Hand-over after the visit to the collectors' brand

The customer sells reproduction tin toys to adult collectors, under its own name and made under contract. It wants a wind-up tin toy robot that walks on two feet, lifts them as it steps, and moves its arms in time. The owner winds it with a loose key.

**Volume and price.** 30,000 a year. Works price at most €12 without the box, with dies paid off over three years.

**Size.** It goes into the brand's window box, 115 mm high, 70 mm wide and 65 mm deep inside, with one foot and one arm forward. The key is packed separately. Robot and key together weigh at most 110 g, for the postage.

**Walking.** On a smooth table, one winding should carry it at least 200 mm and last at least 15 s. It must not fall over on one foot.

**Winding.** Fully wound, the key should push back with 0.05 N m. Some owners will go on turning, and a strong hand reaches 1 N m; that must not break it. They hold the body in the other hand, with about 30 N, and it must not stay dented. The brand expects 500 full windings in its life.

**Arms.** Owners will pose the arms by hand, also while it walks. An arm should stay where it is put, and a push of 10 N on a hand must do no harm.

**Use.** Indoors, dry, on a shelf most of the time. It is sold as a collector's piece and not for children. The livery is orange, with yellow, blue and black.

**Our side.** We press sheet-metal toys. Assembly is by hand at benches with small presses and pliers. We have no welding or soldering bench, and the price leaves no room for adjusting each motor.

**Design reasoning**

**What the walk and the hand ask**

There are two very different loads. Walking is light: without the key I plan for 98 g, so 0.96 N rests on one foot. The hand is heavy: 1 N m on the key, 30 N on the body and 10 N on an arm. The spring sizes the moving parts, and the hand sizes whatever it can reach.

**Feet that step without tipping**

A crank on each side of the motor, with the throws opposed, lifts one foot while the other stands. The throw is 2 mm, so a foot moves 4 mm up and down. Raising the body needs 0.96 × 2 = 1.9 N mm at the crank. A throw of 3 mm would need 2.9, more than the spring gives late in its run.

The crank drives a leg link 20 mm below its hip. The link is 42.1 mm long, so the foot swings 2 × 42.1/20 = 4.2 mm each way. That is 8.4 mm a step and 16.8 mm a turn.

With one rigid link, the sole would tilt 5.7° each way, and the toe, 24 mm ahead of the ankle, would dip 2.4 mm, more than the throw. A stay of equal length, 8 mm in front of the link, makes a parallelogram and keeps the sole level. Both hang from a guide plate that slides on two pins, set 20 mm apart in height.

The feet are 14 mm wide with 14 mm between them, so the centre of mass lies outside either one. Soles widened to the middle line would meet there and leave no margin. Each sole instead has two narrow strips, whose beads reach 4.6 mm past the middle. The opposite strips cross when one foot is nearly 4 mm higher, so they pass over one another.

**Spring and train**

The mainspring is hardened strip, 7 × 0.2 mm, open between two plates 12 mm apart. It keeps one turn of preload and takes four more. As a wide strip, its active 654 mm gives 206 000 × 7 × 0.2³/(12 × 0.91 × 654) = 1.6 N mm per radian, so five turns give 50 N mm and one gives 10. Wound stress is 6 × 50/(7 × 0.2²) = 1070 MPa. Strip of 0.25 mm and the same length would reach 1340 MPa, which I don't want for 500 windings.

A main gear of 45 teeth drives a crank pinion of 10. The crank gets 11 N mm wound and 2.2 run down, before friction, against the 1.9 it needs. The robot therefore stalls when little more than the preload is left. A spring-steel disc with two pawls lets the key wind without turning the gear.

Stop work would protect the spring from the hand, but it adds pieces and fitting. The price decides against it. Once the coils lie solid, at about 7 mm radius, 1 N m pulls 140 N on the outer end. That end is riveted into a loop round a 4 mm pillar, which is bent to 57 MPa.

**Holding the speed down**

Without a brake the spring would run out at once. An air vane is the simplest, but 8 mm long on the last shaft at 225 rpm its tip moves at 0.19 m/s. Air then resists with less than 0.001 N mm, against 2.5 available. A star wheel that rocks a weighted pallet works at this speed. A second stage of 36 to 8 teeth turns it at 225 rpm for 50 rpm at the crank, and its 12 points give 45 full swings a second. The pallet's inertia sets the pace, so nothing needs adjusting.

**Arms that move and can be posed**

A pin on top of each leg link runs in a slotted crank on the shoulder shaft. The arm swings about 31° between the two full strides. If the arm were fixed to its shaft, 10 N at a hand 34 mm out would put about 97 N on a pin 3.5 mm from the shaft. So a leaf spring presses the arm onto the shaft's collar with 6 N. It should slip at 5 N mm, while the arm's weight asks 0.6. A stiff backing stops the leaf from being overbent.

**A shell closed by its own tabs**

The shells are 0.25 mm DC01 sheet, painted. Such sheet holds less than one turn of an M1.6 thread, and screws would need nuts. A torso drawn as one box would be 36 mm deep. I fold it from a front with deck, two sides, a flat back and a hip floor, joined by tabs. The head is two drawn halves, one lapping the other; ears and collar hold them together. Chest panel, cap, collar, ears, arms and feet are drawn too.

The motor's plates are tabbed to the hip floor and enter the deck. Their edges stop 0.4 mm short of front and back, so a squeezed torso lands on them.

**What comes from which tool**

At 30,000 a year every sheet piece earns a die. Frame, soles and guides are 0.5 mm DC01, and leg links 1 mm with reamed eyes. All bearings of a motor plate are pierced together, which sets the gear distances without adjustment. Shafts and pins are headed from C10C wire, but the arbor from C45, which is then hardened and tempered. It can still be staked. The two pinions are brass, turned and hobbed. Shafts run directly in oiled holes with about 0.1 mm of clearance; bushes would cost more than these loads justify. Ears, leg covers, links, stays and guides serve both sides.

E-clips, washers and the mainspring's rivet are bought, and a foundry die-casts the key for us in Zamak 5. There are no cables or hoses.

**Building it, and opening it again**

The train is stood in the left plate, and the frame is lowered over it and its tangs folded. Cranks, hip floor and legs follow. The front comes down with head and chest panel already on. Each side arrives with its finished arm. The back is still off, so the crank's slot can be led onto its pin in plain view. Then the motor is oiled, the pivots greased and the back clinched on with four tabs. Service means bending those tabs up, which they will stand only a few times.

**Check against the brief**

- Box: met. 104.3 mm high, 60.7 wide, and about 59 deep in full stride, or 63 with an arm posed straight forward, against 115, 70 and 65.
- Mass: not shown yet. I estimate about 105 g with the key, against 110, and an estimate can be out by more than those 5 g. The pieces and their paint must be summed from the model, and sheet taken out if they come to more.
- Distance and time: to be tested. I expect about 260 mm in 20 s.
- Lifting its feet: met, about 3.8 mm of movement after play.
- Arms in time with the feet: met, about 31° of swing.
- Livery: met, in paint.
- Bench work: met. Tabs, rivets, press fits and clips need no welding, soldering or adjusting.
- Standing on one foot: to be tested; the beads pass the middle by 4.6 mm.
- Key torque: met by calculation, 0.05 N m, at the strip's nominal thickness. Strip 5% thinner gives 14% less, so the strip's tolerance has to be agreed with its supplier, and the torque's with the brand.
- 1 N m on the key: to be tested, with the arbor as the weakest point. A key shank rolled from 1 mm sheet would have an open seam and see 3 × 1000/(14 × 1²) = 214 MPa in shear, more than soft DC01 stands without yielding, so it would probably twist. A closed tube riveted to a sheet bow would leave a joint to prove. The key is therefore cast in one piece. Its 4.6 mm stem sees 16 × 1000/(π × 4.6³) = 52 MPa in shear, and its socket 34. Fingers on the two eyes press with 1000/17.6 = 57 N each and bend the 1.6 mm bow to 6 × 57 × 6.5/(13.9 × 1.6²) = 62 MPa. Zamak 5 yields above 200 MPa, and the stem asks 1.73 × 52 = 90. The arbor's 2.8 mm square sees 1000/(0.208 × 2.8³) = 220 MPa, so its steel has to yield above 1.73 × 220 = 381 MPa. Tempered C45 gives at least 490, where C10C would be too soft. Casting and tempering both add cost.
- 500 windings: to be tested, at 1070 MPa, or 1140 with the coils solid.
- 30 N grip: to be tested. Front and back land on the motor's plates, but nothing props the sides. Whether a dent stays there must be worked out, and if so they need a rib or a prop.
- Posing, and 10 N on a hand: to be tested; the arm slips if pushed along its swing, but not if pushed sideways. That puts 10 × 34 = 340 N mm on the shoulder shaft, whose 1.8 mm square end and peened head are still to be calculated for it.
- Price: not costed. Pieces, labour and the dies, spread over 90,000 robots, have to be added up against €12 before release. Tabs, shared pieces, plain bearings and the missing stop work serve it.

Some trade-offs remain. There is no stop lever, so the robot starts when it is let go. The front, the back, the sides, the soles and the arm plates have sheet edges that aren't folded over. It is not for children, but they can cut an adult's fingers too, so their dies press these edges round, at the cost of a station in each. The model leaves this rounding out. Before release, samples must be tested for sharpness, as a rounded edge on 0.25 mm sheet is still thin. The swinging right arm passes the stem of a fitted key with only about 1 mm of room, and strikes it if posed further back. The instructions must therefore have the key taken out before the walk.

design.py (build123d, millimetres) builds the pieces and their assembly, and ends with product, the parts list, where each made piece names the folder of its shop programs. Its other words: bodies: what moves as one, the first standing still; joins: how the copies of a body hold; joints: a tree, each at 0 in the pose drawn; holds_by: the pair that keeps a setting, or hand, or load; loops: pins that close a linkage; couples: gears, screws, belts and cables; followers: pushed along until they touch; springs: their two ends; order: each copy with the way it comes from, and how far; show: about six seconds of the product at work; beside: lies by the product; pushed: stays until it is moved on; bends: pressed aside as the other moves; yearly: how many are made in a year; spec: the ratings, loads, sizes and flows of such a product; drives: what moves each axis; balances: it walks, flies, swims or balances. Part 1 of 2:

FILE: design.py
"""Wind-up tin robot: a clockwork motor lifts and advances the feet in turn, and the legs rock the arms.
It has no electric parts."""

from math import acos, asin, atan2, cos, degrees, hypot, pi, radians, sin, sqrt, tan

from build123d import *


# Sheet and tabs
TIN = 0.25
STEEL = 0.5  # frame, guides and soles
FOLD_R = 0.4
TAB_W, TAB_L, TAB_R, HEM_R = 2.2, 1.6, 0.15, TIN / 2
SLOT_W, SLOT_PLAY, LAP_PLAY = 0.6, 0.3, 0.04

# Torso
TORSO_W, TORSO_D = 44, 36
FLOOR_Z, WAIST_Z, TOP_Z = 18, 24, 68.5
BEVEL_Y, BEVEL_Z, BEVEL_R = 4, 2.6, 1.2
HIP_W = 39
FLANGE_W, FLANGE_GAP, RELIEF = 2.8, 0.15, 0.6
CLIP_W, CLIP_L, CLIP_HOLE = 1.2, 1, 1.5  # the tabs of the side panels, and the holes that they swing into
CLIP_ZS, CLIP_YS, HIP_CLIP_Z = (31, 45.3, 59.6), (-8, 8), 21.3
REAR_CLIP_ZS = CLIP_ZS[::2]
BAND_LAP, LIP_W = 3, 37.8
DIAL_XS, DIAL_Z, DIAL_D, DIAL_PROUD = (-14.2, -8.8, 8.8, 14.2), 29, 4.4, 0.4
KEY_HOLE_D = 6  # takes side loads from the key
CHEST_W, CHEST_H, CHEST_PROUD, CHEST_Z = 28.8, 28, 3.5, 49
CHEST_CORNER, CHEST_EDGE = 1.5, 1
CHEST_TAB_W, CHEST_TAB_X, CHEST_TAB_DROP = 3.4, 8.4, 9
CHEST_WINDOW_W, CHEST_WINDOW_H, CHEST_WINDOW_Z = 24, 18, 51.5  # lightens the front behind the chest panel

# Head
HEAD_W, HEAD_H, HEAD_D, HEAD_TOP = 24.8, 25.4, 23.4, 97
HEAD_CORNER, HEAD_EDGE, HEAD_LAP = 2.2, 1.6, 1.5
NECK_W, NECK_D, NECK_EDGE, NECK_TAB_X = 19.5, 16, 1.2, 5
EYE_X, EYE_Z, EYE_D, EYE_RING_W, EYE_PROUD = 6.4, 88, 8.6, 2, 0.45
NOSE_Z, NOSE_L, NOSE_R, BRIDGE_R, NOSE_PROUD = 82.8, 3.6, 2, 0.6, 1.2
MOUTH_W, MOUTH_H, MOUTH_Z, MOUTH_PROUD = 16.4, 5.2, 77, 0.4
EAR_D, EAR_L, EAR_Z, EAR_EDGE, EAR_CROWN = 11.2, 7.1, 84, 1.8, 13
CAP_D, CAP_H, CAP_EDGE = 19.4, 3.9, 1
COLLAR_D, COLLAR_H, BEAD_H, BEAD_R, COLLAR_TOP_D, COLLAR_EDGE = 22.2, 3.4, 2.2, 1, 21, 0.5
COLLAR_TAB_ANGLES, CAP_TAB_ANGLES = (45, 135, 225, 315), (0, 90, 180, 270)

# Arms: each lobe is (place from the shoulder, radius), as the arm lies in the die
SHOULDER_Z = 56
SHOULDER, ELBOW, WRIST, HAND = ((0, 0), 8.5), ((15, -5), 6.5), ((11.5, -20), 7), ((9.5, -33), 5.5)
ARM_LOBES = (SHOULDER, WRIST, HAND, WRIST, ELBOW)
ARM_BLENDS = (7, 2.5, 4, 12, 8)
ARM_H, ARM_EDGE = 4.8, 1.2
DRUM_STEP, SHOULDER_H, WRIST_H, DRUM_EDGE = 0.35, 6.2, 5.5, 1.3
SHOULDER_DOME, WRIST_DOME = (5, 0.6), (4.2, 0.7)  # radius, height
BUTTON_R, BUTTON_H, BUTTON_EDGE = 5, 7, 1.9  # on the elbow
CLAW_R, CLAW_DEEP = 3.2, 0.4
ARM_RIM, DISH_INSET, DISH_DEEP, BOSS_R, BOSS_H = 0.35, 1.7, 0.7, 3.2, 0.3
ARM_TABS = ((SHOULDER, 115), (ELBOW, 25), (WRIST, 210), (HAND, 340))
ARM_TAB_L, ARM_PLAY = 1.2, 0.1
ARM_SETTING = 153  # degrees from an arm to its crank, as the maker sets it
ARM_PIN_AT, ARM_PIN_D, ARM_PIN_L, ARM_PIN_TAIL = (1.2, 15), 2, 2.2, 1.4  # on the leg link, from its hip
LEVER_X, LEVER_T, LEVER_W, LEVER_SLOT = 9.7, 0.8, 5, (3.3, 7.7)  # the shoulder crank
PIVOT_X, PIVOT_D, SHANK_D, COLLAR_X, BEARING_D, ARM_SEAT_D = 4.5, 2, 2.8, 19.8, 4, 2.8  # the shoulder shaft
ARM_SQUARE, ARM_SQUARE_D, ARM_PEEN = 1.8, 2.3, (3.4, 0.5)
LEAF_T, LEAF_W, LEAF_FLAT, LEAF_LEG, LEAF_BEND, LEAF_BEND_R, LEAF_PRELOAD = 0.15, 4, 3.2, 3.9, 1.5, 1, 4
BACKING_W, BACKING_T = 4.6, 0.8

# Legs and feet
FOOT_X, FOOT_W, FOOT_H, TOE_Y, HEEL_Y = 14, 14, 8, -25, 18
HEEL_R, FOOT_EDGE, SOLE_RIM = 3.5, 2.2, 0.2
FOOT_TAB_YS = (-15, 11)
STRIP_YS, STRIP_W, STRIP_L, BEAD_W = (-15.5, 8.5), 3.6, 13, 0.9
COVER_X, COVER_W, COVER_D, COVER_TOP, COVER_R, COVER_PLAY = 13.5, 6, 13.5, 20.5, 0.6, 0.15
COVER_TAB_YS, COVER_TAB_ZS = (-3.5, 3.5), (11, 17.5)
ANKLE_Z, HIP_RISE, STAY_PITCH, THROW = 4.5, 20, 8, 2
GUIDE_X, LINK_PLAY, LINK_T, LINK_W, LINK_OFFSET, LINK_NECK = 7.75, 0.05, 1, 4.2, 1.5, 2.5
EYE_R, CRANK_EYE_R, CRANK_EYE_BACK, LINK_HEAD_W, LINK_BORE, BORE_PLAY = 2.3, 3, 0.5, 4, 2.2, 0.05
RIVET_HEAD, RIVET_TAIL, PEEN_H = (4.6, 0.6), 1.5, 0.4
GUIDE_PINS, GUIDE_W, GUIDE_BAR_W, GUIDE_TRAVEL = ((-13.8, 38.5), (7, 58.5)), 5.2, 6.5, 2.2
PIN_D, PIN_SEAT_D, PIN_BODY_D, PIN_TAIL = 2.2, 3.4, 4, 1.6
WASHER_D, WASHER_BORE, WASHER_T = 4, 1.7, 0.3  # ISO 7089 M1.6
CRANK_CLIP, SHOULDER_CLIP, GROOVE_PLAY = (1.5, 4, 0.4), (3.2, 7, 0.6), 0.05  # DIN 6799: groove, outside, thickness
LEG_GAP_SIDE, LEG_GAP_END = 0.5, 0.4  # round a leg cover in the hip floor
RUN_PLAY, LOOSE_PLAY, END_PLAY, END_CHAMFER, LEAD_IN = 0.1, 0.15, 0.15, 0.15, 0.3

# Clockwork motor
MODULE, SHIFT, BACKLASH = 0.4, 0.4, 0.05
MESH_SET = 0.06  # the bearings are pierced this much closer, as the teeth push the shafts apart in their play
MAIN_TEETH, CRANK_TEETH, SECOND_TEETH, ESCAPE_TEETH = 45, 10, 36, 8
CRANK_Y, CRANK_Z, ARBOR_BEARING, ESCAPE_BEARING, PALLET_BEARING = -2.7, 26.5, 23.5, 122, 75
FRAME_X, FRAME_FRONT, FRAME_REAR, FRAME_KNEE, FRAME_TOP, HORN_W = 6, -13.5, 14.6, 52, 62, 7
PROP_Y, PROP_ZS = 17.1, (31, 43)  # the plates prop front and back against a grip
PLATE_WINDOWS = (((7, 45), 12), ((-8.5, 23.5), 4), ((-8.8, 46), 5))  # to oil through
BRIDGES, BRIDGE_W = ((-1, 24), (-1, 48.5), (1, 21.6), (1, 48.5)), 4.6  # (front or rear, height)
TANG_R, TANG_SLOT_W, FOOT_TANG_YS = 0.25, 0.85, (-9, 9)
MAIN_X, MAIN_T, MAIN_PLAY, SECOND_X, STAR_X = -2.6, 0.6, 0.08, -5.5, -3.6
CRANK_PINION_L, ESCAPE_PINION_L, SPLINE_H, SWAGE_W, SWAGE_H = 3.4, 2.2, 0.3, 0.25, 0.35
SHAFT_D, SHAFT_BODY_D, SHAFT_SQUARE, SQUARE_GRIP, CRANK_D, CRANK_T, CRANK_PIN_D, CRANK_PIN_END = 2, 2.6, 1.5, 0.04, 7.4, 1.5, 2, 0.7
SPINDLE_D, SPINDLE_BODY_D, SPINDLE_PIVOT, PIVOT_PROUD, KNURL_RISE, KNURL_X = 1.6, 3, 1.1, 0.9, 0.1, -5.2
KEY_SQUARE, KEY_CORNERS_D, ARBOR_TIP_X = 2.8, 3.6, -19.5
JOURNAL_D, TAIL_JOURNAL_D, RATCHET_SQUARE, RATCHET_SEAT_D, GEAR_SEAT_D = 3.8, 4.4, 3.9, 5, 5.2
ARBOR_FLANGE_D, ARBOR_FLANGE_T, DRUM_D, DRUM_SLOT_W, LUG = 7.4, 0.6, 5.4, 0.5, (1.6, 0.3, 0.4)
RATCHET_D, RATCHET_T, RATCHET_SLOTS, PAWL_R, PAWL_W, PAWL_GAP = 15.6, 0.2, 8, 5.4, 1.4, 0.5
PAWL_ARC, PAWL_TIP, PAWL_BEND, PAWL_BEND_R, RATCHET_SLOT, RATCHET_SLOT_R = 70, 1.6, 20, 1, (2.6, 2.2), 5.5
SPRING_W, SPRING_T, SPRING_BORE = 7, 0.2, 6.1
SPRING_COILS = ((14, 0.32), (18, 0.45))  # (half turns, pitch): the inner coils lie closer, so that all are stressed alike when wound
SPRING_BEND_R, SPRING_TANG, WINDING_TURNS = 0.85, 4, 4
SPRING_PRELOAD = 1  # turns by which it is still wound when the robot stalls
LOOP_ANGLE, LOOP_LAP, LOOP_GAP = 35, 5, 0.02
SPRING_RIVET_D, SPRING_RIVET_HEAD = 1.6, (2.8, 0.96)
STAR_POINTS, STAR_D, STAR_ROOT_D, STAR_R = 12, 11.4, 9.2, 0.25
PALLET_RISE, PALLET_T, PALLET_SPAN, PALLET_HUB, PALLET_BACK = 8, 1.2, 37.5, 2.6, 1.8
PALLET_NOSE_AT, PALLET_NOSE_ANGLE, PALLET_FLANK, PALLET_NOSE_R = 4.85, 60, 2.1, 0.4
PALLET_TAIL, PALLET_TAIL_W, PALLET_TILT, PALLET_SWING = 10, 2.4, 2, 7
WEIGHT_D, WEIGHT_L, WEIGHT_TAIL, WEIGHT_PEG_D = 6, 5, 2.5, 2.5

# Key
KEY_EYE_Y, KEY_LOBE_R, KEY_EYE_D, KEY_T, KEY_WAIST_R, KEY_NECK_R = 8.8, 6.4, 6.4, 1.6, 11, 6
KEY_ROOT, KEY_NECK, KEY_TIP, KEY_STEM_D = -1, 10, 35, 4.6
KEY_SOCKET_D, KEY_SOCKET_L, KEY_SOCKET_DEEP, KEY_PLAY = 5.7, 12.5, 9, 0.15
KEY_AT, KEY_HEADING = (29.8, -26.8), -32

# Places that follow from the sizes
FRONT_Y = TORSO_D / 2 - TIN  # outer faces of front and back
DECK_Z = TOP_Z - TIN
FOLD = FOLD_R + TIN
BEVEL_ANGLE = degrees(atan2(BEVEL_Z, BEVEL_Y))
HEAD_Z = HEAD_TOP - HEAD_H / 2
REAR_STEP = TIN + LAP_PLAY  # the rear of the head slides into its front
SOLE_TOP = TIN + STEEL
HIP_Z = CRANK_Z + HIP_RISE
LEG_SWING = degrees(asin(THROW / hypot(HIP_RISE, LINK_OFFSET)))
LINK_Y = CRANK_Y + LINK_OFFSET * cos(radians(LEG_SWING))  # the hip of a leg link; its stay hangs in front of it
HIP_DROP = HIP_RISE * (1 - cos(radians(LEG_SWING)))  # how far a hip is below mid travel when both feet are down
THROW_TILT = -degrees(atan2(LINK_OFFSET, HIP_RISE))  # how the throws lie then
LEG_L = (HIP_Z - HIP_DROP - ANKLE_Z) / cos(radians(LEG_SWING))
STRIDE = LEG_L * sin(radians(LEG_SWING))
LINK_X = GUIDE_X + STEEL + LINK_PLAY
CRANK_X = LINK_X - LINK_PLAY - CRANK_T
COVER_Y = LINK_Y - STAY_PITCH / 2
BEARING_X = TORSO_W / 2 + ARM_PLAY  # the step of a shoulder shaft that the arm plate lies against
ARM_X = BEARING_X + BOSS_H + DISH_DEEP + TIN  # where shell and plate of an arm meet
SHOULDER_X = FRAME_X - END_PLAY  # where the motor's shafts step down to their pivots
SPRING_X = SHOULDER_X - RUN_PLAY - SPRING_W
PALLET_X = STAR_X + STEEL + SWAGE_H  # the step of a spindle that pallet and escape pinion are pressed up to


def polar(radius, angle, centre=(0, 0)):
    return centre[0] + radius * cos(radians(angle)), centre[1] + radius * sin(radians(angle))


CRANK_AT = (CRANK_Y, CRANK_Z)
ARBOR_AT = polar(MODULE * (MAIN_TEETH + CRANK_TEETH) / 2 - MESH_SET, ARBOR_BEARING, CRANK_AT)
ESCAPE_AT = polar(MODULE * (SECOND_TEETH + ESCAPE_TEETH) / 2 - MESH_SET, ESCAPE_BEARING, CRANK_AT)
PALLET_AT = polar(PALLET_RISE, PALLET_BEARING, ESCAPE_AT)
ANCHOR_AT = GUIDE_PINS[1]


# ---------------------------------------------------------------- sections that many pieces share

def walk(start, heading, t, moves):
    """The middle line of a strip t thick. A move is a length, or (degrees to the left, inner radius). Gives (point, heading) at the start, and after each half move."""
    point, stations = start, [(start, heading)]
    for move in moves:
        for _ in range(2):
            if isinstance(move, tuple):
                side, radius = (90 if move[0] > 0 else -90), move[1] + t / 2
                centre = polar(radius, heading + side, point)
                heading += move[0] / 2
                point = polar(radius, heading - side, centre)
            else:
                point = polar(move / 2, heading, point)
            stations.append((point, heading))
    return stations


def strip(start, heading, t, moves):
    """The section of a bent strip."""
    stations = walk(start, heading, t, moves)
    left, right = ([polar(t / 2, way + side, point) for point, way in stations] for side in (90, -90))
    with BuildSketch() as section:
        with BuildLine():
            for face in (left, right):
                for i, move in enumerate(moves):
                    if isinstance(move, tuple):
                        ThreePointArc(*face[2 * i:2 * i + 3])
                    else:
                        Line(face[2 * i], face[2 * i + 2])
            Line(left[0], right[0])
            Line(left[-1], right[-1])
        make_face()
    return section.sketch


def bend_plane(at, along, toward):
    """The plane of a strip that starts at `at`, runs `along` and has `toward` on its left."""
    return Plane(origin=at, x_dir=along, z_dir=Vector(along).cross(Vector(toward)))


def tab_blank(through, length=TAB_L, t=TIN, radius=TAB_R):
    """The length of a tab before it is folded."""
    return through - radius + pi / 2 * (radius + t / 2) + length


def tab(at, along, toward, through, folded, width=TAB_W, length=TAB_L, t=TIN, radius=TAB_R, wall_radius=None):
    """A tab that passes `through` so far and is folded flat behind. On a round wall it follows the wall's curve."""
    plane = bend_plane(at, along, toward)
    moves = [through - radius, (90, radius), length] if folded else [tab_blank(through, length, t, radius)]
    with BuildPart() as lug:
        if wall_radius:
            axis, spread = Axis(Vector(at) + Vector(toward) * wall_radius, along), degrees(width / wall_radius)
            revolve((plane * strip((0, 0), 0, t, moves)).rotate(axis, -spread / 2), axis, spread)
        else:
            extrude(plane * strip((0, 0), 0, t, moves), width / 2, both=True)
    return lug.part


def round_tab(centre, radius, angle, through, folded, length=TAB_L):
    """A tab under the rim of a round wall, folded inward."""
    return tab((*polar(radius - TIN / 2, angle, centre), 0), (0, 0, -1), (*polar(-1, angle), 0), through, folded, length=length, wall_radius=radius - TIN / 2)


def kinks(outline):
    """The vertices at which a sketch's outline has a corner."""
    edges = list(outline.face().outer_wire().order_edges())
    return [outline.vertices().sort_by_distance(a @ 1)[0] for a, b in zip(edges, edges[1:] + edges[:1]) if (a % 1).dot(b % 0) < 0.99]


def square(across, corners):
    """A square whose corners are rounded off to a diameter."""
    with BuildSketch() as section:
        Rectangle(across, across)
        Circle(corners / 2, mode=Mode.INTERSECT)
    return section.sketch


def step_profile(steps, start):
    """The half section of a round piece from (diameter, length) steps, chamfered at both ends. A third size is a lead-in toward thinner neighbours."""
    radii = [0, *(step[0] / 2 for step in steps), 0]
    points, z = [(0, start)], start
    for k, (diameter, length, *lead) in enumerate(steps):
        for neighbour, edge, way in ((radii[k], z, 1), (radii[k + 2], z + length, -1)):
            size = max([END_CHAMFER * (neighbour == 0), *lead]) * (neighbour < diameter / 2)
            points += [(max(diameter / 2 - size, min(neighbour, diameter / 2)), edge), (diameter / 2, edge + way * size)][::way]
        z += length
    points.append((0, z))
    return [point for k, point in enumerate(points) if point != points[k - 1]]


def stepped(steps, start=0.0):
    """A round piece along z."""
    with BuildPart() as piece:
        with BuildSketch(Plane.XZ):
            Polygon(*step_profile(steps, start), align=None)
        revolve(axis=Axis.Z)
    return piece.part


def outside(section, start, end):
    """What is taken off a shaft between two places to leave this section."""
    with BuildPart() as ring:
        with BuildSketch(Plane.XY.offset(start)):
            Circle(section.bounding_box().size.X)
            add(section, mode=Mode.SUBTRACT)
        extrude(amount=end - start)
    return ring.part


def groove(clip, start):
    """The groove of an E-clip: its diameter, and where it starts and ends."""
    return clip[0], start, start + clip[2] + GROOVE_PLAY


def grooved(diameter, start, end):
    """What a groove takes off a shaft."""
    with BuildSketch() as floor:
        Circle(diameter / 2)
    return outside(floor.sketch, start, end)


def e_clip(bore, diameter, t):
    with BuildPart() as clip:
        with BuildSketch():
            Circle(diameter / 2)
            Circle(bore / 2, mode=Mode.SUBTRACT)
            Rectangle(diameter, 0.85 * bore, align=(Align.MIN, Align.CENTER), mode=Mode.SUBTRACT)
        extrude(amount=t)
    return clip.part


PEEN_SPREAD = 1.5


def rivet_steps(body, tail, grip, peened):
    """The body's steps, then a tail that passes a sheet and is peened over it."""
    return [*body, (tail, grip), (tail * PEEN_SPREAD, PEEN_H)] if peened else [*body, (tail, grip + PEEN_H * PEEN_SPREAD**2)]


def length_of(steps):
    return sum(step[1] for step in steps)


def rivet(body, tail, grip, peened):
    """Origin: the shoulder that the sheet lies against; the tail points to +z."""
    return stepped(rivet_steps(body, tail, grip, peened), -length_of(body))


def lobed(lobes, blends, inset=0.0):
    """An outline that runs anticlockwise round the lobes, with a hollow blend from each to the next."""
    hollows = []
    for (a, ra), (b, rb), blend in zip(lobes, lobes[1:] + lobes[:1], blends):
        span, way = hypot(b[0] - a[0], b[1] - a[1]), degrees(atan2(b[1] - a[1], b[0] - a[0]))
        leave = way - degrees(acos((span**2 + (ra + blend) ** 2 - (rb + blend) ** 2) / (2 * span * (ra + blend))))
        centre = polar(ra + blend, leave, a)
        hollows.append((leave, degrees(atan2(centre[1] - b[1], centre[0] - b[0]))))
    with BuildSketch() as outline:
        with BuildLine():
            for i, (centre, radius) in enumerate(lobes):
                arrive, leave = hollows[i - 1][1], hollows[i][0]
                ThreePointArc(*(polar(radius - inset, arrive + (leave - arrive) % 360 * k / 2, centre) for k in range(3)))
                following, its_radius = lobes[(i + 1) % len(lobes)]
                RadiusArc(polar(radius - inset, leave, centre), polar(its_radius - inset, hollows[i][1], following), blends[i] + inset)
        make_face()
    return outline.sketch


def drum(centre, radius, height, edge, inset, reach):
    """A round cup's form with a rounded top edge, `inset` smaller all over, running `reach` below its rim."""
    with BuildPart() as form:
        with BuildSketch(Plane.XY.offset(-reach)):
            with Locations(centre):
                Circle(radius - inset)
        extrude(amount=reach + height - inset)
        fillet(form.edges().sort_by(Axis.Z)[-1], edge - inset)
    return form.part


def dome(centre, base, size, inset):
    """A spherical boss of (radius, height) on a face at height `base`."""
    radius, height = size
    ball = (radius**2 + height**2) / (2 * height)
    middle, spread = (0, base + height - ball), degrees(acos((ball - height - 0.6) / (ball - inset)))
    with BuildPart() as boss:
        with BuildSketch(Plane(origin=(*centre, 0), x_dir=(1, 0, 0), z_dir=(0, -1, 0))):
            with BuildLine():
                arc = CenterArc(middle, ball - inset, 90 - spread, spread)
                Polyline(arc @ 1, (0, (arc @ 0).Y), arc @ 0)
            make_face()
        revolve(axis=Axis((*centre, 0), (0, 0, 1)))
    return boss.part


# ---------------------------------------------------------------- torso

def bevel_cut(angle, radius):
    """How far a bend reaches back from the corner of the sheet's outer faces."""
    return (radius + TIN) * tan(radians(angle / 2))


def front_moves():
    """The torso front, from the waist up, over the deck, to the lip that lies behind the back."""
    steep, shallow = 90 - BEVEL_ANGLE, BEVEL_ANGLE
    low, high = bevel_cut(steep, BEVEL_R), bevel_cut(shallow, BEVEL_R)
    slant = hypot(BEVEL_Y, BEVEL_Z) - TIN * (tan(radians(steep / 2)) + tan(radians(shallow / 2))) - low - high
    wall = TOP_Z - BEVEL_Z - TIN * tan(radians(steep / 2)) - WAIST_Z - low
    deck = TORSO_D - 2 * (BEVEL_Y + TIN * tan(radians(shallow / 2)) + high)
    return [wall, (-steep, BEVEL_R), slant, (-shallow, BEVEL_R), deck, (-shallow, BEVEL_R), slant - TIN / cos(radians(shallow)), (-steep, BEVEL_R), BAND_LAP]


def clip_x(width):
    """The middle of the holes for a side panel's tabs; their outer edge lies against the tab."""
    return width / 2 - FLANGE_W - TAB_R - CLIP_HOLE / 2 + 0.02


def wall_holes():
    """(x, z, width, height) of the holes for the side panels in the front."""
    return [(hand * clip_x(TORSO_W), z - WAIST_Z, CLIP_HOLE, CLIP_HOLE) for hand in (-1, 1) for z in CLIP_ZS]


def chest_slots():
    """(x, z, width, height) of the slots for the chest panel, and of the window that it covers."""
    inset, long, z = TIN / 2 + 0.05, CHEST_TAB_W + SLOT_PLAY, CHEST_Z - WAIST_Z
    slots = [slot for hand in (-1, 1) for slot in ((hand * CHEST_TAB_X, z + CHEST_H / 2 - inset, long, SLOT_W), (hand * (CHEST_W / 2 - inset), z - CHEST_TAB_DROP, SLOT_W, long))]
    return slots + [(0, CHEST_WINDOW_Z - WAIST_Z, CHEST_WINDOW_W, CHEST_WINDOW_H)]


def deck_slots():
    """(x, y, width, depth) of the holes for the side panels, the neck and the motor's horns."""
    slots = [(hand * clip_x(TORSO_W), y, CLIP_HOLE, CLIP_HOLE) for hand in (-1, 1) for y in CLIP_YS]
    slots += [(hand * NECK_TAB_X, end * (NECK_D / 2 - TIN / 2 - 0.05), TAB_W + SLOT_PLAY, SLOT_W) for hand in (-1, 1) for end in (-1, 1)]
    return slots + [(hand * (FRAME_X + STEEL / 2), 0, STEEL + 0.2, TAB_W + SLOT_PLAY) for hand in (-1, 1)]


def windows(slots):
    """A sketch of rectangular holes, each (x, y, width, height)."""
    with BuildSketch() as holes:
        for x, y, width, height in slots:
            with Locations((x, y)):
                RectangleRounded(width, height, 0.15)
    return holes.sketch


LIP_BEND = 7  # which of the front's moves turns down into the lip


def make_torso_front():
    """Front with its four dials, shoulder bevels and deck in one strip; the lip fits between the sides' rear flanges. Origin: the middle of the waist."""
    start, moves = (-FRONT_Y + TIN / 2, 0), front_moves()
    with BuildPart() as front:
        extrude(Plane.YZ * strip(start, 90, TIN, moves), LIP_W / 2, both=True)
        extrude(Plane.YZ * strip(start, 90, TIN, [*moves[:LIP_BEND - 1], moves[LIP_BEND - 1] - RELIEF]), TORSO_W / 2 - FOLD, both=True)
        extrude(Plane.XZ.offset(FRONT_Y) * windows(wall_holes() + chest_slots()), 1, both=True, mode=Mode.SUBTRACT)
        extrude(Plane.XY.offset(DECK_Z - WAIST_Z) * windows(deck_slots()), 1, both=True, mode=Mode.SUBTRACT)
        for depth, mode in ((0, Mode.ADD), (TIN, Mode.SUBTRACT)):
            with BuildSketch(Plane.XZ.offset(FRONT_Y - depth)):
                with Locations(*((x, DIAL_Z - WAIST_Z) for x in DIAL_XS)):
                    Circle(DIAL_D / 2)
            extrude(amount=DIAL_PROUD, taper=45, mode=mode)
    return front.part


BACK_H = TOP_Z - BEVEL_Z - WAIST_Z - 0.4


def make_torso_back():
    # A flat panel that goes on last. It lies on the sides' rear flanges, the deck's lip and the hip, and four tabs are clinched over it
    x = TORSO_W / 2 - FLANGE_W - SLOT_W / 2 + 0.05
    with BuildPart() as back:
        with BuildSketch():
            RectangleRounded(TORSO_W - 2 * FOLD, BACK_H, 0.5, align=(Align.CENTER, Align.MIN))
            add(windows([(hand * x, z - WAIST_Z, SLOT_W, TAB_W + SLOT_PLAY) for hand in (-1, 1) for z in REAR_CLIP_ZS]), mode=Mode.SUBTRACT)
        extrude(amount=TIN)
    return back.part


HIP_Y = FRONT_Y - TIN  # outer faces of the hip
HIP_BAND = WAIST_Z + BAND_LAP - FLOOR_Z - FOLD
LEG_GAP_X, LEG_GAP_D = COVER_X - COVER_W - LEG_GAP_SIDE, COVER_D + 2 * (STRIDE + LEG_GAP_END)


def floor_slots():
    """(x, y, width, depth) of the slots for the motor's tangs, and of the two gaps for the legs."""
    slots = [(hand * (FRAME_X + STEEL - TANG_SLOT_W / 2 + 0.05), y, TANG_SLOT_W, TAB_W + SLOT_PLAY) for hand in (-1, 1) for y in FOOT_TANG_YS]
    return slots + [(hand * HIP_W / 2, COVER_Y, HIP_W - 2 * LEG_GAP_X, LEG_GAP_D) for hand in (-1, 1)]


def hip_holes():
    return [(hand * clip_x(HIP_W), HIP_CLIP_Z - FLOOR_Z, CLIP_HOLE, CLIP_HOLE) for hand in (-1, 1)]


def make_hip_floor():
    """The floor with the hip's front and rear bands. Origin: the middle of its underside."""
    moves = [HIP_BAND, (90, FOLD_R), 2 * (HIP_Y - FOLD), (90, FOLD_R), HIP_BAND]
    with BuildPart() as floor:
        extrude(Plane.YZ * strip((-HIP_Y + TIN / 2, HIP_BAND + FOLD), -90, TIN, moves), HIP_W / 2 - FOLD, both=True)
        extrude(windows(floor_slots()), 1, both=True, mode=Mode.SUBTRACT)
        extrude(Plane.XZ.offset(HIP_Y) * windows(hip_holes()), 1, both=True, mode=Mode.SUBTRACT)
    return floor.part


def side_corners(hand):
    """The flat of a side panel between its flanges, anticlockwise from the waist. The rear flange is set in, to lie under the back."""
    x, top = TORSO_D / 2 - FOLD, TOP_Z - WAIST_Z - FOLD
    knee = TOP_Z - WAIST_Z - BEVEL_Z - FOLD * tan(radians(45 - BEVEL_ANGLE / 2))
    ridge = TORSO_D / 2 - BEVEL_Y - FOLD * tan(radians(BEVEL_ANGLE / 2))
    rising, falling = (2 * TIN, 0)[::hand]
    slope = BEVEL_Z / BEVEL_Y
    return [(x - rising, 0), (x - rising, knee + slope * rising), (ridge, top), (-ridge, top), (falling - x, knee + slope * falling), (falling - x, 0)]


def side_flanges(hand):
    """Each flange of the upper panel: its two ends, how far along it the tabs stand, the gaps at its ends, and whether it is the rear one."""
    corners = side_corners(hand)
    rising, falling = (REAR_CLIP_ZS, CLIP_ZS)[::hand]
    clips = [[z - WAIST_Z for z in rising], [], [corners[2][0] - y for y in CLIP_YS], [], [corners[4][1] + WAIST_Z - z for z in falling]]
    gaps = [(0, FLANGE_GAP), *[(FLANGE_GAP, FLANGE_GAP)] * 3, (FLANGE_GAP, 0)]
    return list(zip(corners, corners[1:], clips, gaps, [True, False, False, False, False][::hand]))


STEP_W = TORSO_D - 2 * FOLD - 2 * (RELIEF + 1.1)  # the step from the torso in to the hip
STEP_RUN = (TORSO_W - HIP_W) / 2 - 2 * FOLD + TIN
HIP_SIDE_TOP, HIP_SIDE_BOTTOM = TIN - FOLD - 0.3, FLOOR_Z - WAIST_Z - 0.2


def hip_flanges(hand):
    """Each flange of the hip's side: its two ends, and how far along it the front one's tab stands."""
    x, clip = FRONT_Y - FOLD, HIP_CLIP_Z - WAIST_Z
    return [((x, HIP_SIDE_BOTTOM), (x, HIP_SIDE_TOP), [clip - HIP_SIDE_BOTTOM] if hand < 0 else []),
            ((-x, HIP_SIDE_TOP), (-x, HIP_SIDE_BOTTOM), [HIP_SIDE_TOP - clip] if hand > 0 else [])]


def flange(start, end, depth, clips, folded, gaps=(0, 0), rear=False):
    """A flange that is folded in from a side panel, `depth` below its face. Its tabs are turned in; those at the rear stand out, and are folded flat on the back."""
    a, b = Vector(*start, -depth - TIN / 2), Vector(*end, -depth - TIN / 2)
    along = (b - a).normalized()
    out, inward = along.cross(Vector(0, 0, 1)), Vector(0, 0, -1)
    if rear:
        width, moves = TAB_W, [(-90, HEM_R), (90, HEM_R), TAB_L] if folded else [(-90, HEM_R), tab_blank(HEM_R, radius=HEM_R)]
    else:
        width, moves = CLIP_W, [(90, TAB_R), CLIP_L] if folded else [tab_blank(TAB_R, CLIP_L)]
    with BuildPart() as lip:
        plane = bend_plane(a + along * gaps[0], out, inward)
        extrude(plane * strip((0, 0), 0, TIN, [(90, FOLD_R), FLANGE_W - FOLD]), (b - a).length - sum(gaps), dir=along)
        for distance in clips:
            plane = bend_plane(a + along * distance, out, inward)
            extrude(plane * strip((FOLD - TIN / 2, FLANGE_W - TIN / 2), 90, TIN, moves), width / 2, both=True)
    return lip.part


def side_cutouts(hand):
    """The shoulder's bearing, and on the right the key hole."""
    with BuildSketch() as cutouts:
        with Locations((0, SHOULDER_Z - WAIST_Z)):
            Circle((BEARING_D + LOOSE_PLAY) / 2)
        if hand < 0:
            with Locations((-ARBOR_AT[0], ARBOR_AT[1] - WAIST_Z)):
                Circle(KEY_HOLE_D / 2)
    return cutouts.sketch


def side_panel(hand, folded):
    """A side of torso and hip, seen from outside. Origin: the middle of the waist, on the outer face."""
    step, hip_x = (TORSO_W - HIP_W) / 2, FRONT_Y - FOLD
    with BuildPart() as side:
        with BuildSketch():
            Polygon(*side_corners(hand), align=None)
            Rectangle(STEP_W, 2 * FOLD, mode=Mode.SUBTRACT)
            with Locations((-(STEP_W + RELIEF) / 2, 0), ((STEP_W + RELIEF) / 2, 0)):
                Rectangle(RELIEF, 2 * (FOLD + TIN), mode=Mode.SUBTRACT)
            with Locations(*side_corners(hand)[1:5]):
                Circle(FLANGE_GAP + 0.1, mode=Mode.SUBTRACT)
            add(side_cutouts(hand), mode=Mode.SUBTRACT)
        extrude(amount=-TIN)
        for start, end, clips, gaps, rear in side_flanges(hand):
            add(flange(start, end, 0, clips, folded, gaps, rear))
        moves = [(90, FOLD_R), STEP_RUN, (-90, FOLD_R), TIN - FOLD - HIP_SIDE_TOP]
        extrude(bend_plane((0, FOLD, -TIN / 2), (0, -1, 0), (0, 0, -1)) * strip((0, 0), 0, TIN, moves), STEP_W / 2, both=True)
        with BuildSketch(Plane.XY.offset(-step)):
            with Locations((0, HIP_SIDE_TOP)):
                Rectangle(2 * hip_x, HIP_SIDE_TOP - HIP_SIDE_BOTTOM, align=(Align.CENTER, Align.MAX))
        extrude(amount=-TIN)
        for start, end, clips in hip_flanges(hand):
            add(flange(start, end, step, clips, folded))
    return side.part


def make_right_side(folded=True):
    return side_panel(-1, folded)


def make_left_side(folded=True):
    return side_panel(1, folded)


def chest_form(inset, reach=0.0):
    with BuildPart() as form:
        with BuildSketch(Plane.XY.offset(-reach)):
            RectangleRounded(CHEST_W - 2 * inset, CHEST_H - 2 * inset, CHEST_CORNER - inset)
        extrude(amount=reach + CHEST_PROUD - inset)
        fillet(form.edges().group_by(Axis.Z)[-1], CHEST_EDGE - inset)
    return form.part


def make_chest_panel(folded=True):
    with BuildPart() as panel:
        add(chest_form(0))
        add(chest_form(TIN, 1), mode=Mode.SUBTRACT)
        for hand in (-1, 1):
            add(tab((hand * CHEST_TAB_X, (CHEST_H - TIN) / 2, 0), (0, 0, -1), (0, -1, 0), TIN, folded, CHEST_TAB_W))
            add(tab((hand * (CHEST_W - TIN) / 2, -CHEST_TAB_DROP, 0), (0, 0, -1), (-hand, 0, 0), TIN, folded, CHEST_TAB_W))
    return panel.part


# ---------------------------------------------------------------- head

def face_relief(inset):
    """Eye rings, nose and the two bars of the mouth."""
    face = HEAD_D / 2
    ring = (EYE_RING_W**2 / 4 + EYE_PROUD**2) / (2 * EYE_PROUD)
    tip, bridge = Vector(0, NOSE_Z - HEAD_Z, face + NOSE_PROUD - NOSE_R), Vector(0, NOSE_Z - HEAD_Z + NOSE_L, face - BRIDGE_R)
    length = (bridge - tip).length
    lean = 90 - degrees(asin((NOSE_R - BRIDGE_R) / length))
    with BuildPart() as relief:
        with Locations(*((hand * EYE_X, EYE_Z - HEAD_Z, face + EYE_PROUD - ring) for hand in (-1, 1))):
            Torus((EYE_D - EYE_RING_W) / 2, ring - inset)
        with BuildSketch(bend_plane(tip, bridge - tip, (bridge - tip).cross(Vector(1, 0, 0)))):
            with BuildLine():
                big = CenterArc((0, 0), NOSE_R - inset, lean, 180 - lean)
                small = CenterArc((length, 0), BRIDGE_R - inset, 0, lean)
                Line(small @ 1, big @ 0)
                Line(big @ 1, small @ 0)
            make_face()
        revolve(axis=Axis(tip, bridge - tip))
        sunk, shrink = 0.1, 2 * inset * tan(radians(22.5))
        with BuildSketch(Plane.XY.offset(face - inset)):
            with Locations(*((0, MOUTH_Z - HEAD_Z + row * (MOUTH_H + sunk) / 4) for row in (-1, 1))):
                RectangleRounded(MOUTH_W - shrink, (MOUTH_H - sunk) / 2 - shrink, 0.7 - shrink / 2)
        extrude(amount=MOUTH_PROUD, taper=45)
    return relief.part


def head_form(step, inset, reach, with_face):
    """Half a head with half its neck. Origin: the middle of the head; z points out of the face."""
    side, base = step + inset, Plane.XY.offset(-HEAD_LAP / 2 - reach)
    with BuildPart() as form:
        with BuildSketch(base):
            RectangleRounded(HEAD_W - 2 * side, HEAD_H - 2 * side, HEAD_CORNER - side)
        extrude(amount=(HEAD_D + HEAD_LAP) / 2 + reach - inset)
        fillet(form.edges().group_by(Axis.Z)[-1], HEAD_EDGE - inset)
        with BuildSketch(Plane.XZ.offset(HEAD_H / 4)) as neck:
            with Locations((0, base.origin.Z)):
                Rectangle(NECK_W - 2 * side, (NECK_D + HEAD_LAP) / 2 + reach - inset, align=(Align.CENTER, Align.MIN))
            fillet(neck.vertices().group_by(Axis.Y)[-1], NECK_EDGE - inset)
        extrude(amount=HEAD_Z - DECK_Z - HEAD_H / 4 + reach)
        if with_face:
            add(face_relief(inset))
    return form.part


EAR_SLOT_Z = EAR_D / 2 - TIN / 2 - 0.1
COLLAR_SLOT_R, CAP_SLOT_R = ((diameter - TIN) / 2 - 0.08 for diameter in (COLLAR_D, CAP_D))
ROUND_SLOT = (SLOT_W + 0.1, TAB_W + SLOT_PLAY)  # for a tab of a round wall


def head_half(step, with_face, folded):
    with BuildPart() as half:
        add(head_form(step, 0, 0, with_face))
        add(head_form(step, TIN, 1, with_face), mode=Mode.SUBTRACT)
        with BuildSketch(Plane.YZ):  # slots for the ears
            with Locations((EAR_Z - HEAD_Z, EAR_SLOT_Z)):
                Rectangle(*ROUND_SLOT, rotation=90)
        extrude(amount=HEAD_W, both=True, mode=Mode.SUBTRACT)
        with BuildSketch(Plane.XZ.offset(-HEAD_H / 2)):  # slots for the collar
            for angle in COLLAR_TAB_ANGLES[:2]:
                with Locations(polar(COLLAR_SLOT_R, angle)):
                    Rectangle(*ROUND_SLOT, rotation=angle)
        extrude(amount=1, both=True, mode=Mode.SUBTRACT)
        for hand in (-1, 1):
            add(tab((hand * NECK_TAB_X, DECK_Z - HEAD_Z, (NECK_D - TIN) / 2), (0, -1, 0), (0, 0, -1), TIN, folded))
    return half.part


def make_head_front(folded=True):
    return head_half(0, True, folded)


def make_head_rear(folded=True):
    return head_half(REAR_STEP, False, folded)


def ear_form(inset, reach=0.0):
    with BuildPart() as form:
        with BuildSketch(Plane.XZ) as profile:
            with Locations((0, -reach)):
                Rectangle(EAR_D / 2 - inset, 2 * EAR_CROWN, align=(Align.MIN, Align.MIN))
            with Locations((0, EAR_L - EAR_CROWN)):
                Circle(EAR_CROWN - inset, mode=Mode.INTERSECT)
            fillet(profile.vertices().group_by(Axis.X)[-1].sort_by(Axis.Y)[-1], EAR_EDGE - inset)
        revolve(axis=Axis.Z)
    return form.part


def make_ear(folded=True):
    """One tab enters each half of the head, and so the ears keep it shut."""
    with BuildPart() as ear:
        add(ear_form(0))
        add(ear_form(TIN, 1), mode=Mode.SUBTRACT)
        add(round_tab((0, 0), EAR_D / 2, 0, TIN + REAR_STEP, folded), clean=False)
        add(round_tab((0, 0), EAR_D / 2, 180, TIN, folded), clean=False)
    return ear.part


def cap_form(inset, reach=0.0):
    return drum((0, 0), CAP_D / 2, CAP_H, CAP_EDGE, inset, reach)


def make_cap(folded=True):
    with BuildPart() as cap:
        add(cap_form(0))
        add(cap_form(TIN, 1), mode=Mode.SUBTRACT)
        for angle in CAP_TAB_ANGLES:
            add(round_tab((0, 0), CAP_D / 2, angle, TIN, folded), clean=False)
    return cap.part


def collar_form(inset, reach=0.0):
    with BuildPart() as form:
        add(drum((0, 0), COLLAR_D / 2, BEAD_H, BEAD_R, inset, reach))
        add(drum((0, 0), COLLAR_TOP_D / 2, COLLAR_H, COLLAR_EDGE, inset, -1))
    return form.part


def cap_slots():
    return [(*polar(CAP_SLOT_R, angle), *ROUND_SLOT[::-1 if angle % 180 else 1]) for angle in CAP_TAB_ANGLES]


def make_collar(folded=True):
    """Carries the cap; two of its tabs enter each half of the head."""
    with BuildPart() as collar:
        add(collar_form(0))
        add(collar_form(TIN, 1), mode=Mode.SUBTRACT)
        extrude(Plane.XY.offset(COLLAR_H) * windows(cap_slots()), -2 * TIN, mode=Mode.SUBTRACT)
        for angle in COLLAR_TAB_ANGLES:
            add(round_tab((0, 0), COLLAR_D / 2, angle, TIN + REAR_STEP * (angle < 180), folded), clean=False)
    return collar.part


# ---------------------------------------------------------------- arms

def arm_form(inset, reach=0.0):
    """The left arm from outside. Origin: the shoulder, in the plane of the rim."""
    with BuildPart() as form:
        extrude(Plane.XY.offset(-reach) * lobed(ARM_LOBES, ARM_BLENDS, inset), reach + ARM_H - inset, dir=(0, 0, 1))
        fillet(form.edges().group_by(Axis.Z)[-1], ARM_EDGE - inset)
        for (centre, radius), height in ((SHOULDER, SHOULDER_H), (WRIST, WRIST_H)):
            add(drum(centre, radius - DRUM_STEP, height, DRUM_EDGE, inset, -1))
        for (centre, _), base, size in ((SHOULDER, SHOULDER_H, SHOULDER_DOME), (WRIST, WRIST_H, WRIST_DOME)):
            add(dome(centre, base, size, inset))
        add(drum(ELBOW[0], BUTTON_R, BUTTON_H, BUTTON_EDGE, inset, -1))
        with Locations((*HAND[0], ARM_H - inset)):  # the hollow of the claw
            wide = CLAW_R + inset * tan(radians(15))
            Cone(wide - CLAW_DEEP / tan(radians(30)), wide, CLAW_DEEP, align=(Align.CENTER, Align.CENTER, Align.MAX), mode=Mode.SUBTRACT)
    return form.part


def make_left_arm_shell(folded=True):
    with BuildPart() as shell:
        add(arm_form(0))
        add(arm_form(TIN, 1), mode=Mode.SUBTRACT)
        for (centre, radius), angle in ARM_TABS:
            add(round_tab(centre, radius, angle, TIN, folded, ARM_TAB_L), clean=False)
    return shell.part


def make_right_arm_shell(folded=True):
    with BuildPart() as shell:
        add(mirror(make_left_arm_shell(folded), Plane.YZ, mode=Mode.PRIVATE), clean=False)
    return shell.part


def dish_form(inset):
    """What stands out of the arm plate toward the torso: a dish, and a boss that bears on the side panel."""
    top, shrink = inset - TIN, inset * tan(radians(22.5))
    with BuildPart() as form:
        loft([Plane.XY.offset(top - deep) * lobed(ARM_LOBES, ARM_BLENDS, DISH_INSET + shrink + deep) for deep in (0, DISH_DEEP)], ruled=True)
        with Locations((0, 0, top - DISH_DEEP)):
            Cone(BOSS_R - shrink, BOSS_R + BOSS_H - shrink, BOSS_H, align=(Align.CENTER, Align.CENTER, Align.MAX))
    return form.part


def arm_plate_outline():
    with BuildSketch() as outline:
        add(lobed(ARM_LOBES, ARM_BLENDS, -ARM_RIM))
        for (centre, radius), angle in ARM_TABS:
            with Locations(polar(radius, angle, centre)):
                Rectangle(2 * (TIN + TAB_R + 0.15), TAB_W + SLOT_PLAY, rotation=angle, mode=Mode.SUBTRACT)
    return outline.sketch


ARM_BORE = ARM_SEAT_D + LOOSE_PLAY


def make_left_arm_plate():
    with BuildPart() as plate:
        extrude(arm_plate_outline(), TIN, dir=(0, 0, -1))
        add(dish_form(0))
        add(dish_form(TIN), mode=Mode.SUBTRACT)
        Cylinder(ARM_BORE / 2, 4, mode=Mode.SUBTRACT)
    return plate.part


def make_right_arm_plate():
    with BuildPart() as plate:
        add(mirror(make_left_arm_plate(), Plane.YZ, mode=Mode.PRIVATE), clean=False)
    return plate.part


def arm_square(play=0.0):
    """The end of a shoulder shaft, which carries the friction spring and its backing round."""
    return square(ARM_SQUARE + play, ARM_SQUARE_D + play)


LEAF_RISE = LEAF_BEND_R * (1 - cos(radians(LEAF_BEND))) + LEAF_LEG * sin(radians(LEAF_BEND))
LEAF_X = ARM_X - DISH_DEEP + LEAF_RISE  # the step of a shoulder shaft that the friction spring lies against


def make_friction_spring():
    """Its tips press the arm plate onto the shoulder shaft's collar with 6 N, at 830 MPa. The arm slips at 5 N mm; its weight asks 0.6."""
    with BuildPart() as leaf:
        for side in (-1, 1):
            plane = bend_plane((0, 0, LEAF_T / 2), (side, 0, 0), (0, 0, -1))
            extrude(plane * strip((0, 0), 0, LEAF_T, [LEAF_FLAT / 2, (LEAF_BEND, LEAF_BEND_R), LEAF_LEG]), LEAF_W / 2, both=True)
        extrude(arm_square(RUN_PLAY), 1, both=True, mode=Mode.SUBTRACT)
    return leaf.part


def make_spring_backing():
    """Covers the friction spring to its tips: a pull on the arm lays the spring flat against it after 0.1, at 1140 MPa, and bends it no further."""
    with BuildPart() as backing:
        with BuildSketch():
            RectangleRounded(LEAF_FLAT + 2 * LEAF_LEG, BACKING_W, BACKING_T / 2)
            add(arm_square(RUN_PLAY), mode=Mode.SUBTRACT)
        extrude(amount=BACKING_T)
    return backing.part


SHOULDER_KNURL = (LEVER_X - 0.2, LEVER_X + LEVER_T)
SHOULDER_GROOVE = groove(SHOULDER_CLIP, TORSO_W / 2 - TIN - ARM_PLAY - SHOULDER_CLIP[2] - GROOVE_PLAY)


def shoulder_steps(peened):
    grip, (head_d, head_h) = LEAF_T + BACKING_T, ARM_PEEN
    tail = [(ARM_SQUARE_D, grip), ARM_PEEN] if peened else [(ARM_SQUARE_D, grip + head_h * pi * head_d**2 / 4 / arm_square().area)]
    return [(PIVOT_D - BORE_PLAY, SHOULDER_KNURL[0] - PIVOT_X, 2 * LEAD_IN), (PIVOT_D + KNURL_RISE, SHOULDER_KNURL[1] - SHOULDER_KNURL[0]),
            (SHANK_D, COLLAR_X - SHOULDER_KNURL[1]), (BEARING_D, BEARING_X - COLLAR_X), (ARM_SEAT_D, LEAF_X - BEARING_X), *tail]


def make_shoulder_shaft(peened=True):
    """Carries the arm, and turns in the motor's plate and the side panel, 15.6 apart, with its crank between them. z is the robot's x."""
    steps = shoulder_steps(peened)
    with BuildPart() as shaft:
        add(stepped(steps, PIVOT_X))
        add(outside(arm_square(), LEAF_X, PIVOT_X + length_of(steps) - ARM_PEEN[1] * peened), mode=Mode.SUBTRACT)
        add(grooved(*SHOULDER_GROOVE), mode=Mode.SUBTRACT)
    return shaft.part


def make_shoulder_crank():
    """Pressed onto the shoulder shaft's knurl, up to its shank. The leg link's pin runs in its slot."""
    near, far = LEVER_SLOT
    with BuildPart() as crank:
        with BuildSketch():
            with Locations((far / 2, 0)):
                SlotCenterToCenter(far, LEVER_W)
            with Locations(((near + far) / 2, 0)):
                SlotCenterToCenter(far - near, ARM_PIN_D + LOOSE_PLAY, mode=Mode.SUBTRACT)
            Circle(PIVOT_D / 2, mode=Mode.SUBTRACT)
        extrude(amount=LEVER_T)
    return crank.part


ARM_PIN = ((ARM_PIN_D, ARM_PIN_L),)

def make_arm_pin(peened=True):
    return rivet(ARM_PIN, ARM_PIN_TAIL, LINK_T, peened)


def make_shoulder_clip():
    return e_clip(*SHOULDER_CLIP)


# ---------------------------------------------------------------- legs and feet

def foot_outline(inset):
    """Origin: the middle line of the foot, under the middle of the torso in mid stride."""
    half = FOOT_W / 2 - inset
    with BuildSketch() as outline:
        with BuildLine():
            toe = CenterArc((0, TOE_Y + FOOT_W / 2), half, 180, 180)
            FilletPolyline(toe @ 1, (half, HEEL_Y - inset), (-half, HEEL_Y - inset), toe @ 0, radius=HEEL_R - inset)
        make_face()
    return outline.sketch


def foot_form(inset, reach=0.0):
    with BuildPart() as form:
        extrude(Plane.XY.offset(-reach) * foot_outline(inset), reach + FOOT_H - SOLE_TOP - inset, dir=(0, 0, 1))
        fillet(form.edges().group_by(Axis.Z)[-1], FOOT_EDGE - inset)
    return form.part


# The leg's opening in the left foot: x to, y from, y to, z from
LEG_OPENING = (COVER_X - FOOT_X + COVER_PLAY, COVER_Y - COVER_D / 2 - COVER_PLAY, COVER_Y + COVER_D / 2 + COVER_PLAY, FOOT_H - SOLE_TOP - FOOT_EDGE)


def make_left_foot(folded=True):
    x, y0, y1, z = LEG_OPENING
    with BuildPart() as foot:
        add(foot_form(0))
        add(foot_form(TIN, 1), mode=Mode.SUBTRACT)
        with Locations((x, y0, z)):
            Box(FOOT_W, y1 - y0, FOOT_H, align=(Align.MAX, Align.MIN, Align.MIN), mode=Mode.SUBTRACT)
        for y in FOOT_TAB_YS:
            add(tab(((FOOT_W - TIN) / 2, y, 0), (0, 0, -1), (-1, 0, 0), STEEL, folded))
        add(tab((0, HEEL_Y - TIN / 2, 0), (0, 0, -1), (0, -1, 0), STEEL, folded))
        add(round_tab((0, TOE_Y + FOOT_W / 2), FOOT_W / 2, -90, STEEL, folded), clean=False)
    return foot.part


def make_right_foot(folded=True):
    with BuildPart() as foot:
        add(mirror(make_left_foot(folded), Plane.YZ, mode=Mode.PRIVATE), clean=False)
    return foot.part


LUG_W = COVER_D - 2 * (TIN + TAB_R)
LUG_ROOT = GUIDE_X + STEEL + FOLD_R - FOOT_X  # where the ankle lug starts to bend up
STRIP_TIP = -FOOT_W / 2 - STRIP_L
BEAD_L = STRIP_L - 1
BEAD_X = STRIP_TIP + (STRIP_W + BEAD_L - BEAD_W) / 2


def sole_outline():
    """The left sole with its two balance strips, notched for the foot's tabs and cut free round the lug."""
    notch, long = 2 * (TIN + TAB_R + 0.15), TAB_W + SLOT_PLAY
    slots = [(FOOT_W / 2, y, notch, long) for y in FOOT_TAB_YS] + [(0, y, long, notch) for y in (TOE_Y, HEEL_Y)]
    slots += [(COVER_X - FOOT_X - TIN / 2 - 0.05, COVER_Y + y, SLOT_W, long) for y in COVER_TAB_YS]
    slots += [(LUG_ROOT - FOOT_W / 2, COVER_Y, FOOT_W, LUG_W + RELIEF)]
    slots += [(LUG_ROOT - FOOT_W / 2 + RELIEF, COVER_Y + end * (LUG_W + RELIEF) / 2, FOOT_W, RELIEF) for end in (-1, 1)]
    with BuildSketch() as outline:
        add(foot_outline(-SOLE_RIM))
        with Locations(*((STRIP_TIP / 2, y) for y in STRIP_YS)):
            SlotOverall(-STRIP_TIP, STRIP_W)
        add(windows(slots), mode=Mode.SUBTRACT)
    return outline.sketch


def lug_outline():
    """The ankle lug above its bend, as (y, height over the sole's underside). It closes the leg cover to a box, and backs link and stay up to its top."""
    with BuildSketch() as lug:
        with Locations((COVER_Y, STEEL + FOLD_R)):
            Rectangle(LUG_W, COVER_TOP - SOLE_TOP - FOLD_R, align=(Align.CENTER, Align.MIN))
        fillet(lug.vertices().group_by(Axis.Y)[-1], COVER_R)
        with Locations((LINK_Y, ANKLE_Z - TIN), (LINK_Y - STAY_PITCH, ANKLE_Z - TIN)):
            Circle((RIVET_TAIL + 0.05) / 2, mode=Mode.SUBTRACT)
    return lug.sketch


def make_left_sole():
    """Origin: on its underside. A bead under each strip stands level with the folded tabs."""
    with BuildPart() as sole:
        extrude(sole_outline(), STEEL, dir=(0, 0, 1))
        extrude(bend_plane((LUG_ROOT, COVER_Y, STEEL / 2), (-1, 0, 0), (0, 0, 1)) * strip((0, 0), 0, STEEL, [(90, FOLD_R)]), LUG_W / 2, both=True)
        extrude(Plane.YZ.offset(GUIDE_X - FOOT_X) * lug_outline(), STEEL, dir=(1, 0, 0))
        for level, mode in ((0, Mode.ADD), (STEEL, Mode.SUBTRACT)):
            with BuildSketch(Plane.XY.offset(level - TIN)):
                with Locations(*((BEAD_X, y) for y in STRIP_YS)):
                    SlotOverall(BEAD_L, BEAD_W)
            extrude(amount=TIN, taper=-45, mode=mode)
    return sole.part


def make_right_sole():
    with BuildPart() as sole:
        add(mirror(make_left_sole(), Plane.YZ, mode=Mode.PRIVATE), clean=False)
    return sole.part


COVER_WALL = COVER_X - GUIDE_X - STEEL / 2  # the walls end beside the ankle lug
COVER_MOVES = [COVER_WALL - COVER_R - TIN, (90, COVER_R), COVER_D - 2 * (COVER_R + TIN), (90, COVER_R), COVER_WALL - COVER_R - TIN]


def make_leg_cover(folded=True):
    """A channel, tabbed through the sole and round the ankle lug. Origin: the middle of the outer face, on the sole."""
    with BuildPart() as cover:
        extrude(strip((-COVER_WALL, -(COVER_D - TIN) / 2), 0, TIN, COVER_MOVES), COVER_TOP - SOLE_TOP, dir=(0, 0, 1))
        for y in COVER_TAB_YS:
            add(tab((-TIN / 2, y, 0), (0, 0, -1), (-1, 0, 0), STEEL, folded))
        for end in (-1, 1):
            for z in COVER_TAB_ZS:
                add(tab((-COVER_WALL, end * (COVER_D - TIN) / 2, z - SOLE_TOP), (-1, 0, 0), (0, -end, 0), STEEL / 2, folded))
    return cover.part


LINK_EYES = ((0, 0), (0, -LEG_L))


def link_bar(offset):
    """A bar with an eye at the hip (the origin) and one at the ankle. Link and stay are cranked toward each other, to swing inside the leg cover."""
    with BuildSketch() as outline:
        with Locations((offset, -LEG_L / 2)):
            SlotCenterToCenter(LEG_L - LINK_OFFSET, LINK_W, rotation=90)
        with Locations(*LINK_EYES):
            Circle(EYE_R)
    return outline.sketch


def make_leg_link():
    """The crank swings it about the hip. Its neck passes in front of the shoulder shaft, and its head carries the arm pin."""
    front, (pin_y, pin_z) = -LINK_OFFSET - LINK_W / 2, ARM_PIN_AT
    with BuildPart() as link:
        with BuildSketch() as outline:
            add(link_bar(-LINK_OFFSET))
            with Locations((CRANK_EYE_BACK - LINK_OFFSET, -HIP_RISE)):
                Circle(CRANK_EYE_R)
            with Locations((front, pin_z)):
                Rectangle(LINK_NECK, pin_z + EYE_R, align=(Align.MIN, Align.MAX))
            with Locations(((front + LINK_HEAD_W / 2 + pin_y) / 2, pin_z)):
                SlotCenterToCenter(pin_y - front - LINK_HEAD_W / 2, LINK_HEAD_W)
            fillet(kinks(outline), LINK_T / 2)
            with Locations(*LINK_EYES):
                Circle(LINK_BORE / 2, mode=Mode.SUBTRACT)
            with Locations((-LINK_OFFSET, -HIP_RISE)):
                Circle((CRANK_PIN_D + RUN_PLAY) / 2, mode=Mode.SUBTRACT)
            with Locations(ARM_PIN_AT):
                Circle((ARM_PIN_TAIL + 0.05) / 2, mode=Mode.SUBTRACT)
        extrude(amount=LINK_T)
    return link.part


def make_leg_stay():
    """With the leg link it forms a parallelogram, which keeps the sole level."""
    with BuildPart() as stay:
        with BuildSketch() as outline:
            add(link_bar(LINK_OFFSET))
            fillet(kinks(outline), LINK_T / 2)
            with Locations(*LINK_EYES):
                Circle(LINK_BORE / 2, mode=Mode.SUBTRACT)
        extrude(amount=LINK_T)
    return stay.part


def make_leg_guide():
    """Slides up and down on the two guide pins, one low in front and one high behind. Origin: the hip of the leg link."""
    pins = [(y - LINK_Y, z - HIP_Z) for y, z in GUIDE_PINS]
    with BuildPart() as guide:
        with BuildSketch() as outline:
            with Locations(((pins[0][0] + pins[1][0]) / 2, 0)):
                Rectangle(pins[1][0] - pins[0][0] + GUIDE_W, GUIDE_BAR_W)
            for (y, z), way in zip(pins, (-1, 1)):
                with Locations((y, (z + way * GUIDE_TRAVEL) / 2)):
                    SlotCenterToCenter(abs(z) + GUIDE_TRAVEL, GUIDE_W, rotation=90)
            fillet(kinks(outline), GUIDE_W / 3)
            with Locations(*pins):
                SlotCenterToCenter(2 * GUIDE_TRAVEL - RUN_PLAY, PIN_D + RUN_PLAY, rotation=90, mode=Mode.SUBTRACT)
            with Locations((0, 0), (-STAY_PITCH, 0)):
                Circle((RIVET_TAIL + 0.05) / 2, mode=Mode.SUBTRACT)
        extrude(amount=STEEL)
    return guide.part


LINK_RIVET = (RIVET_HEAD, (LINK_BORE - BORE_PLAY, LINK_T + 2 * LINK_PLAY))


def make_link_rivet(peened=True):
    return rivet(LINK_RIVET, RIVET_TAIL, STEEL, peened)


def guide_pin_steps(peened):
    half = rivet_steps(((PIN_SEAT_D, GUIDE_X - LINK_PLAY - FRAME_X, LEAD_IN), (PIN_D, STEEL + 2 * LINK_PLAY)), PIN_TAIL, WASHER_T, peened)
    return [*half[::-1], (PIN_BODY_D, 2 * FRAME_X), *half]


def make_guide_pin(peened=True):
    """A pillar between the motor's plates, whose ends guide both legs and are peened over washers. The rear one anchors the mainspring."""
    steps = guide_pin_steps(peened)
    return stepped(steps, -length_of(steps) / 2)


def make_washer():
    with BuildPart() as washer:
        with BuildSketch():
            Circle(WASHER_D / 2)
            Circle(WASHER_BORE / 2, mode=Mode.SUBTRACT)
        extrude(amount=WASHER_T)
    return washer.part


# ---------------------------------------------------------------- clockwork motor

def coil_radii():
    """The inner radius of each half turn of the run-down mainspring."""
    radii = [SPRING_BORE / 2]
    for half_turns, pitch in SPRING_COILS:
        radii += [radii[-1] + (k + 1) * pitch / 2 for k in range(half_turns)]
    return radii


COIL_RADII = coil_radii()
SLOT_OFFSET = SPRING_BEND_R + SPRING_T - DRUM_SLOT_W / 2
HOOK_ANGLE = degrees(asin(SLOT_OFFSET / (COIL_RADII[0] - SPRING_BEND_R)))  # how far the tang hooks back into the drum
SPRING_START = (SLOT_OFFSET / tan(radians(HOOK_ANGLE)) - SPRING_TANG, (DRUM_SLOT_W - SPRING_T) / 2)
COIL_MOVES = [SPRING_TANG, (-90 - HOOK_ANGLE, SPRING_BEND_R), *((-180, radius) for radius in COIL_RADII)]
LOOP_R = (PIN_BODY_D + RUN_PLAY) / 2


def spring_tail():
    """How long the tail is that brings the loop to the anchor, and how far the arbor is turned then."""
    point, heading = walk(SPRING_START, 0, SPRING_T, COIL_MOVES)[-1]
    y, z = polar(LOOP_R + SPRING_T / 2, heading - 90, point)
    ahead, aside = polar(hypot(y, z), degrees(atan2(z, y)) - heading)
    up, back = ANCHOR_AT[1] - ARBOR_AT[1], ANCHOR_AT[0] - ARBOR_AT[0]
    reach = sqrt(up**2 + back**2 - aside**2)
    return reach - ahead, (degrees(atan2(up, back) - atan2(aside, reach)) - heading) % 360


SPRING_TAIL, MAIN_TURN = spring_tail()
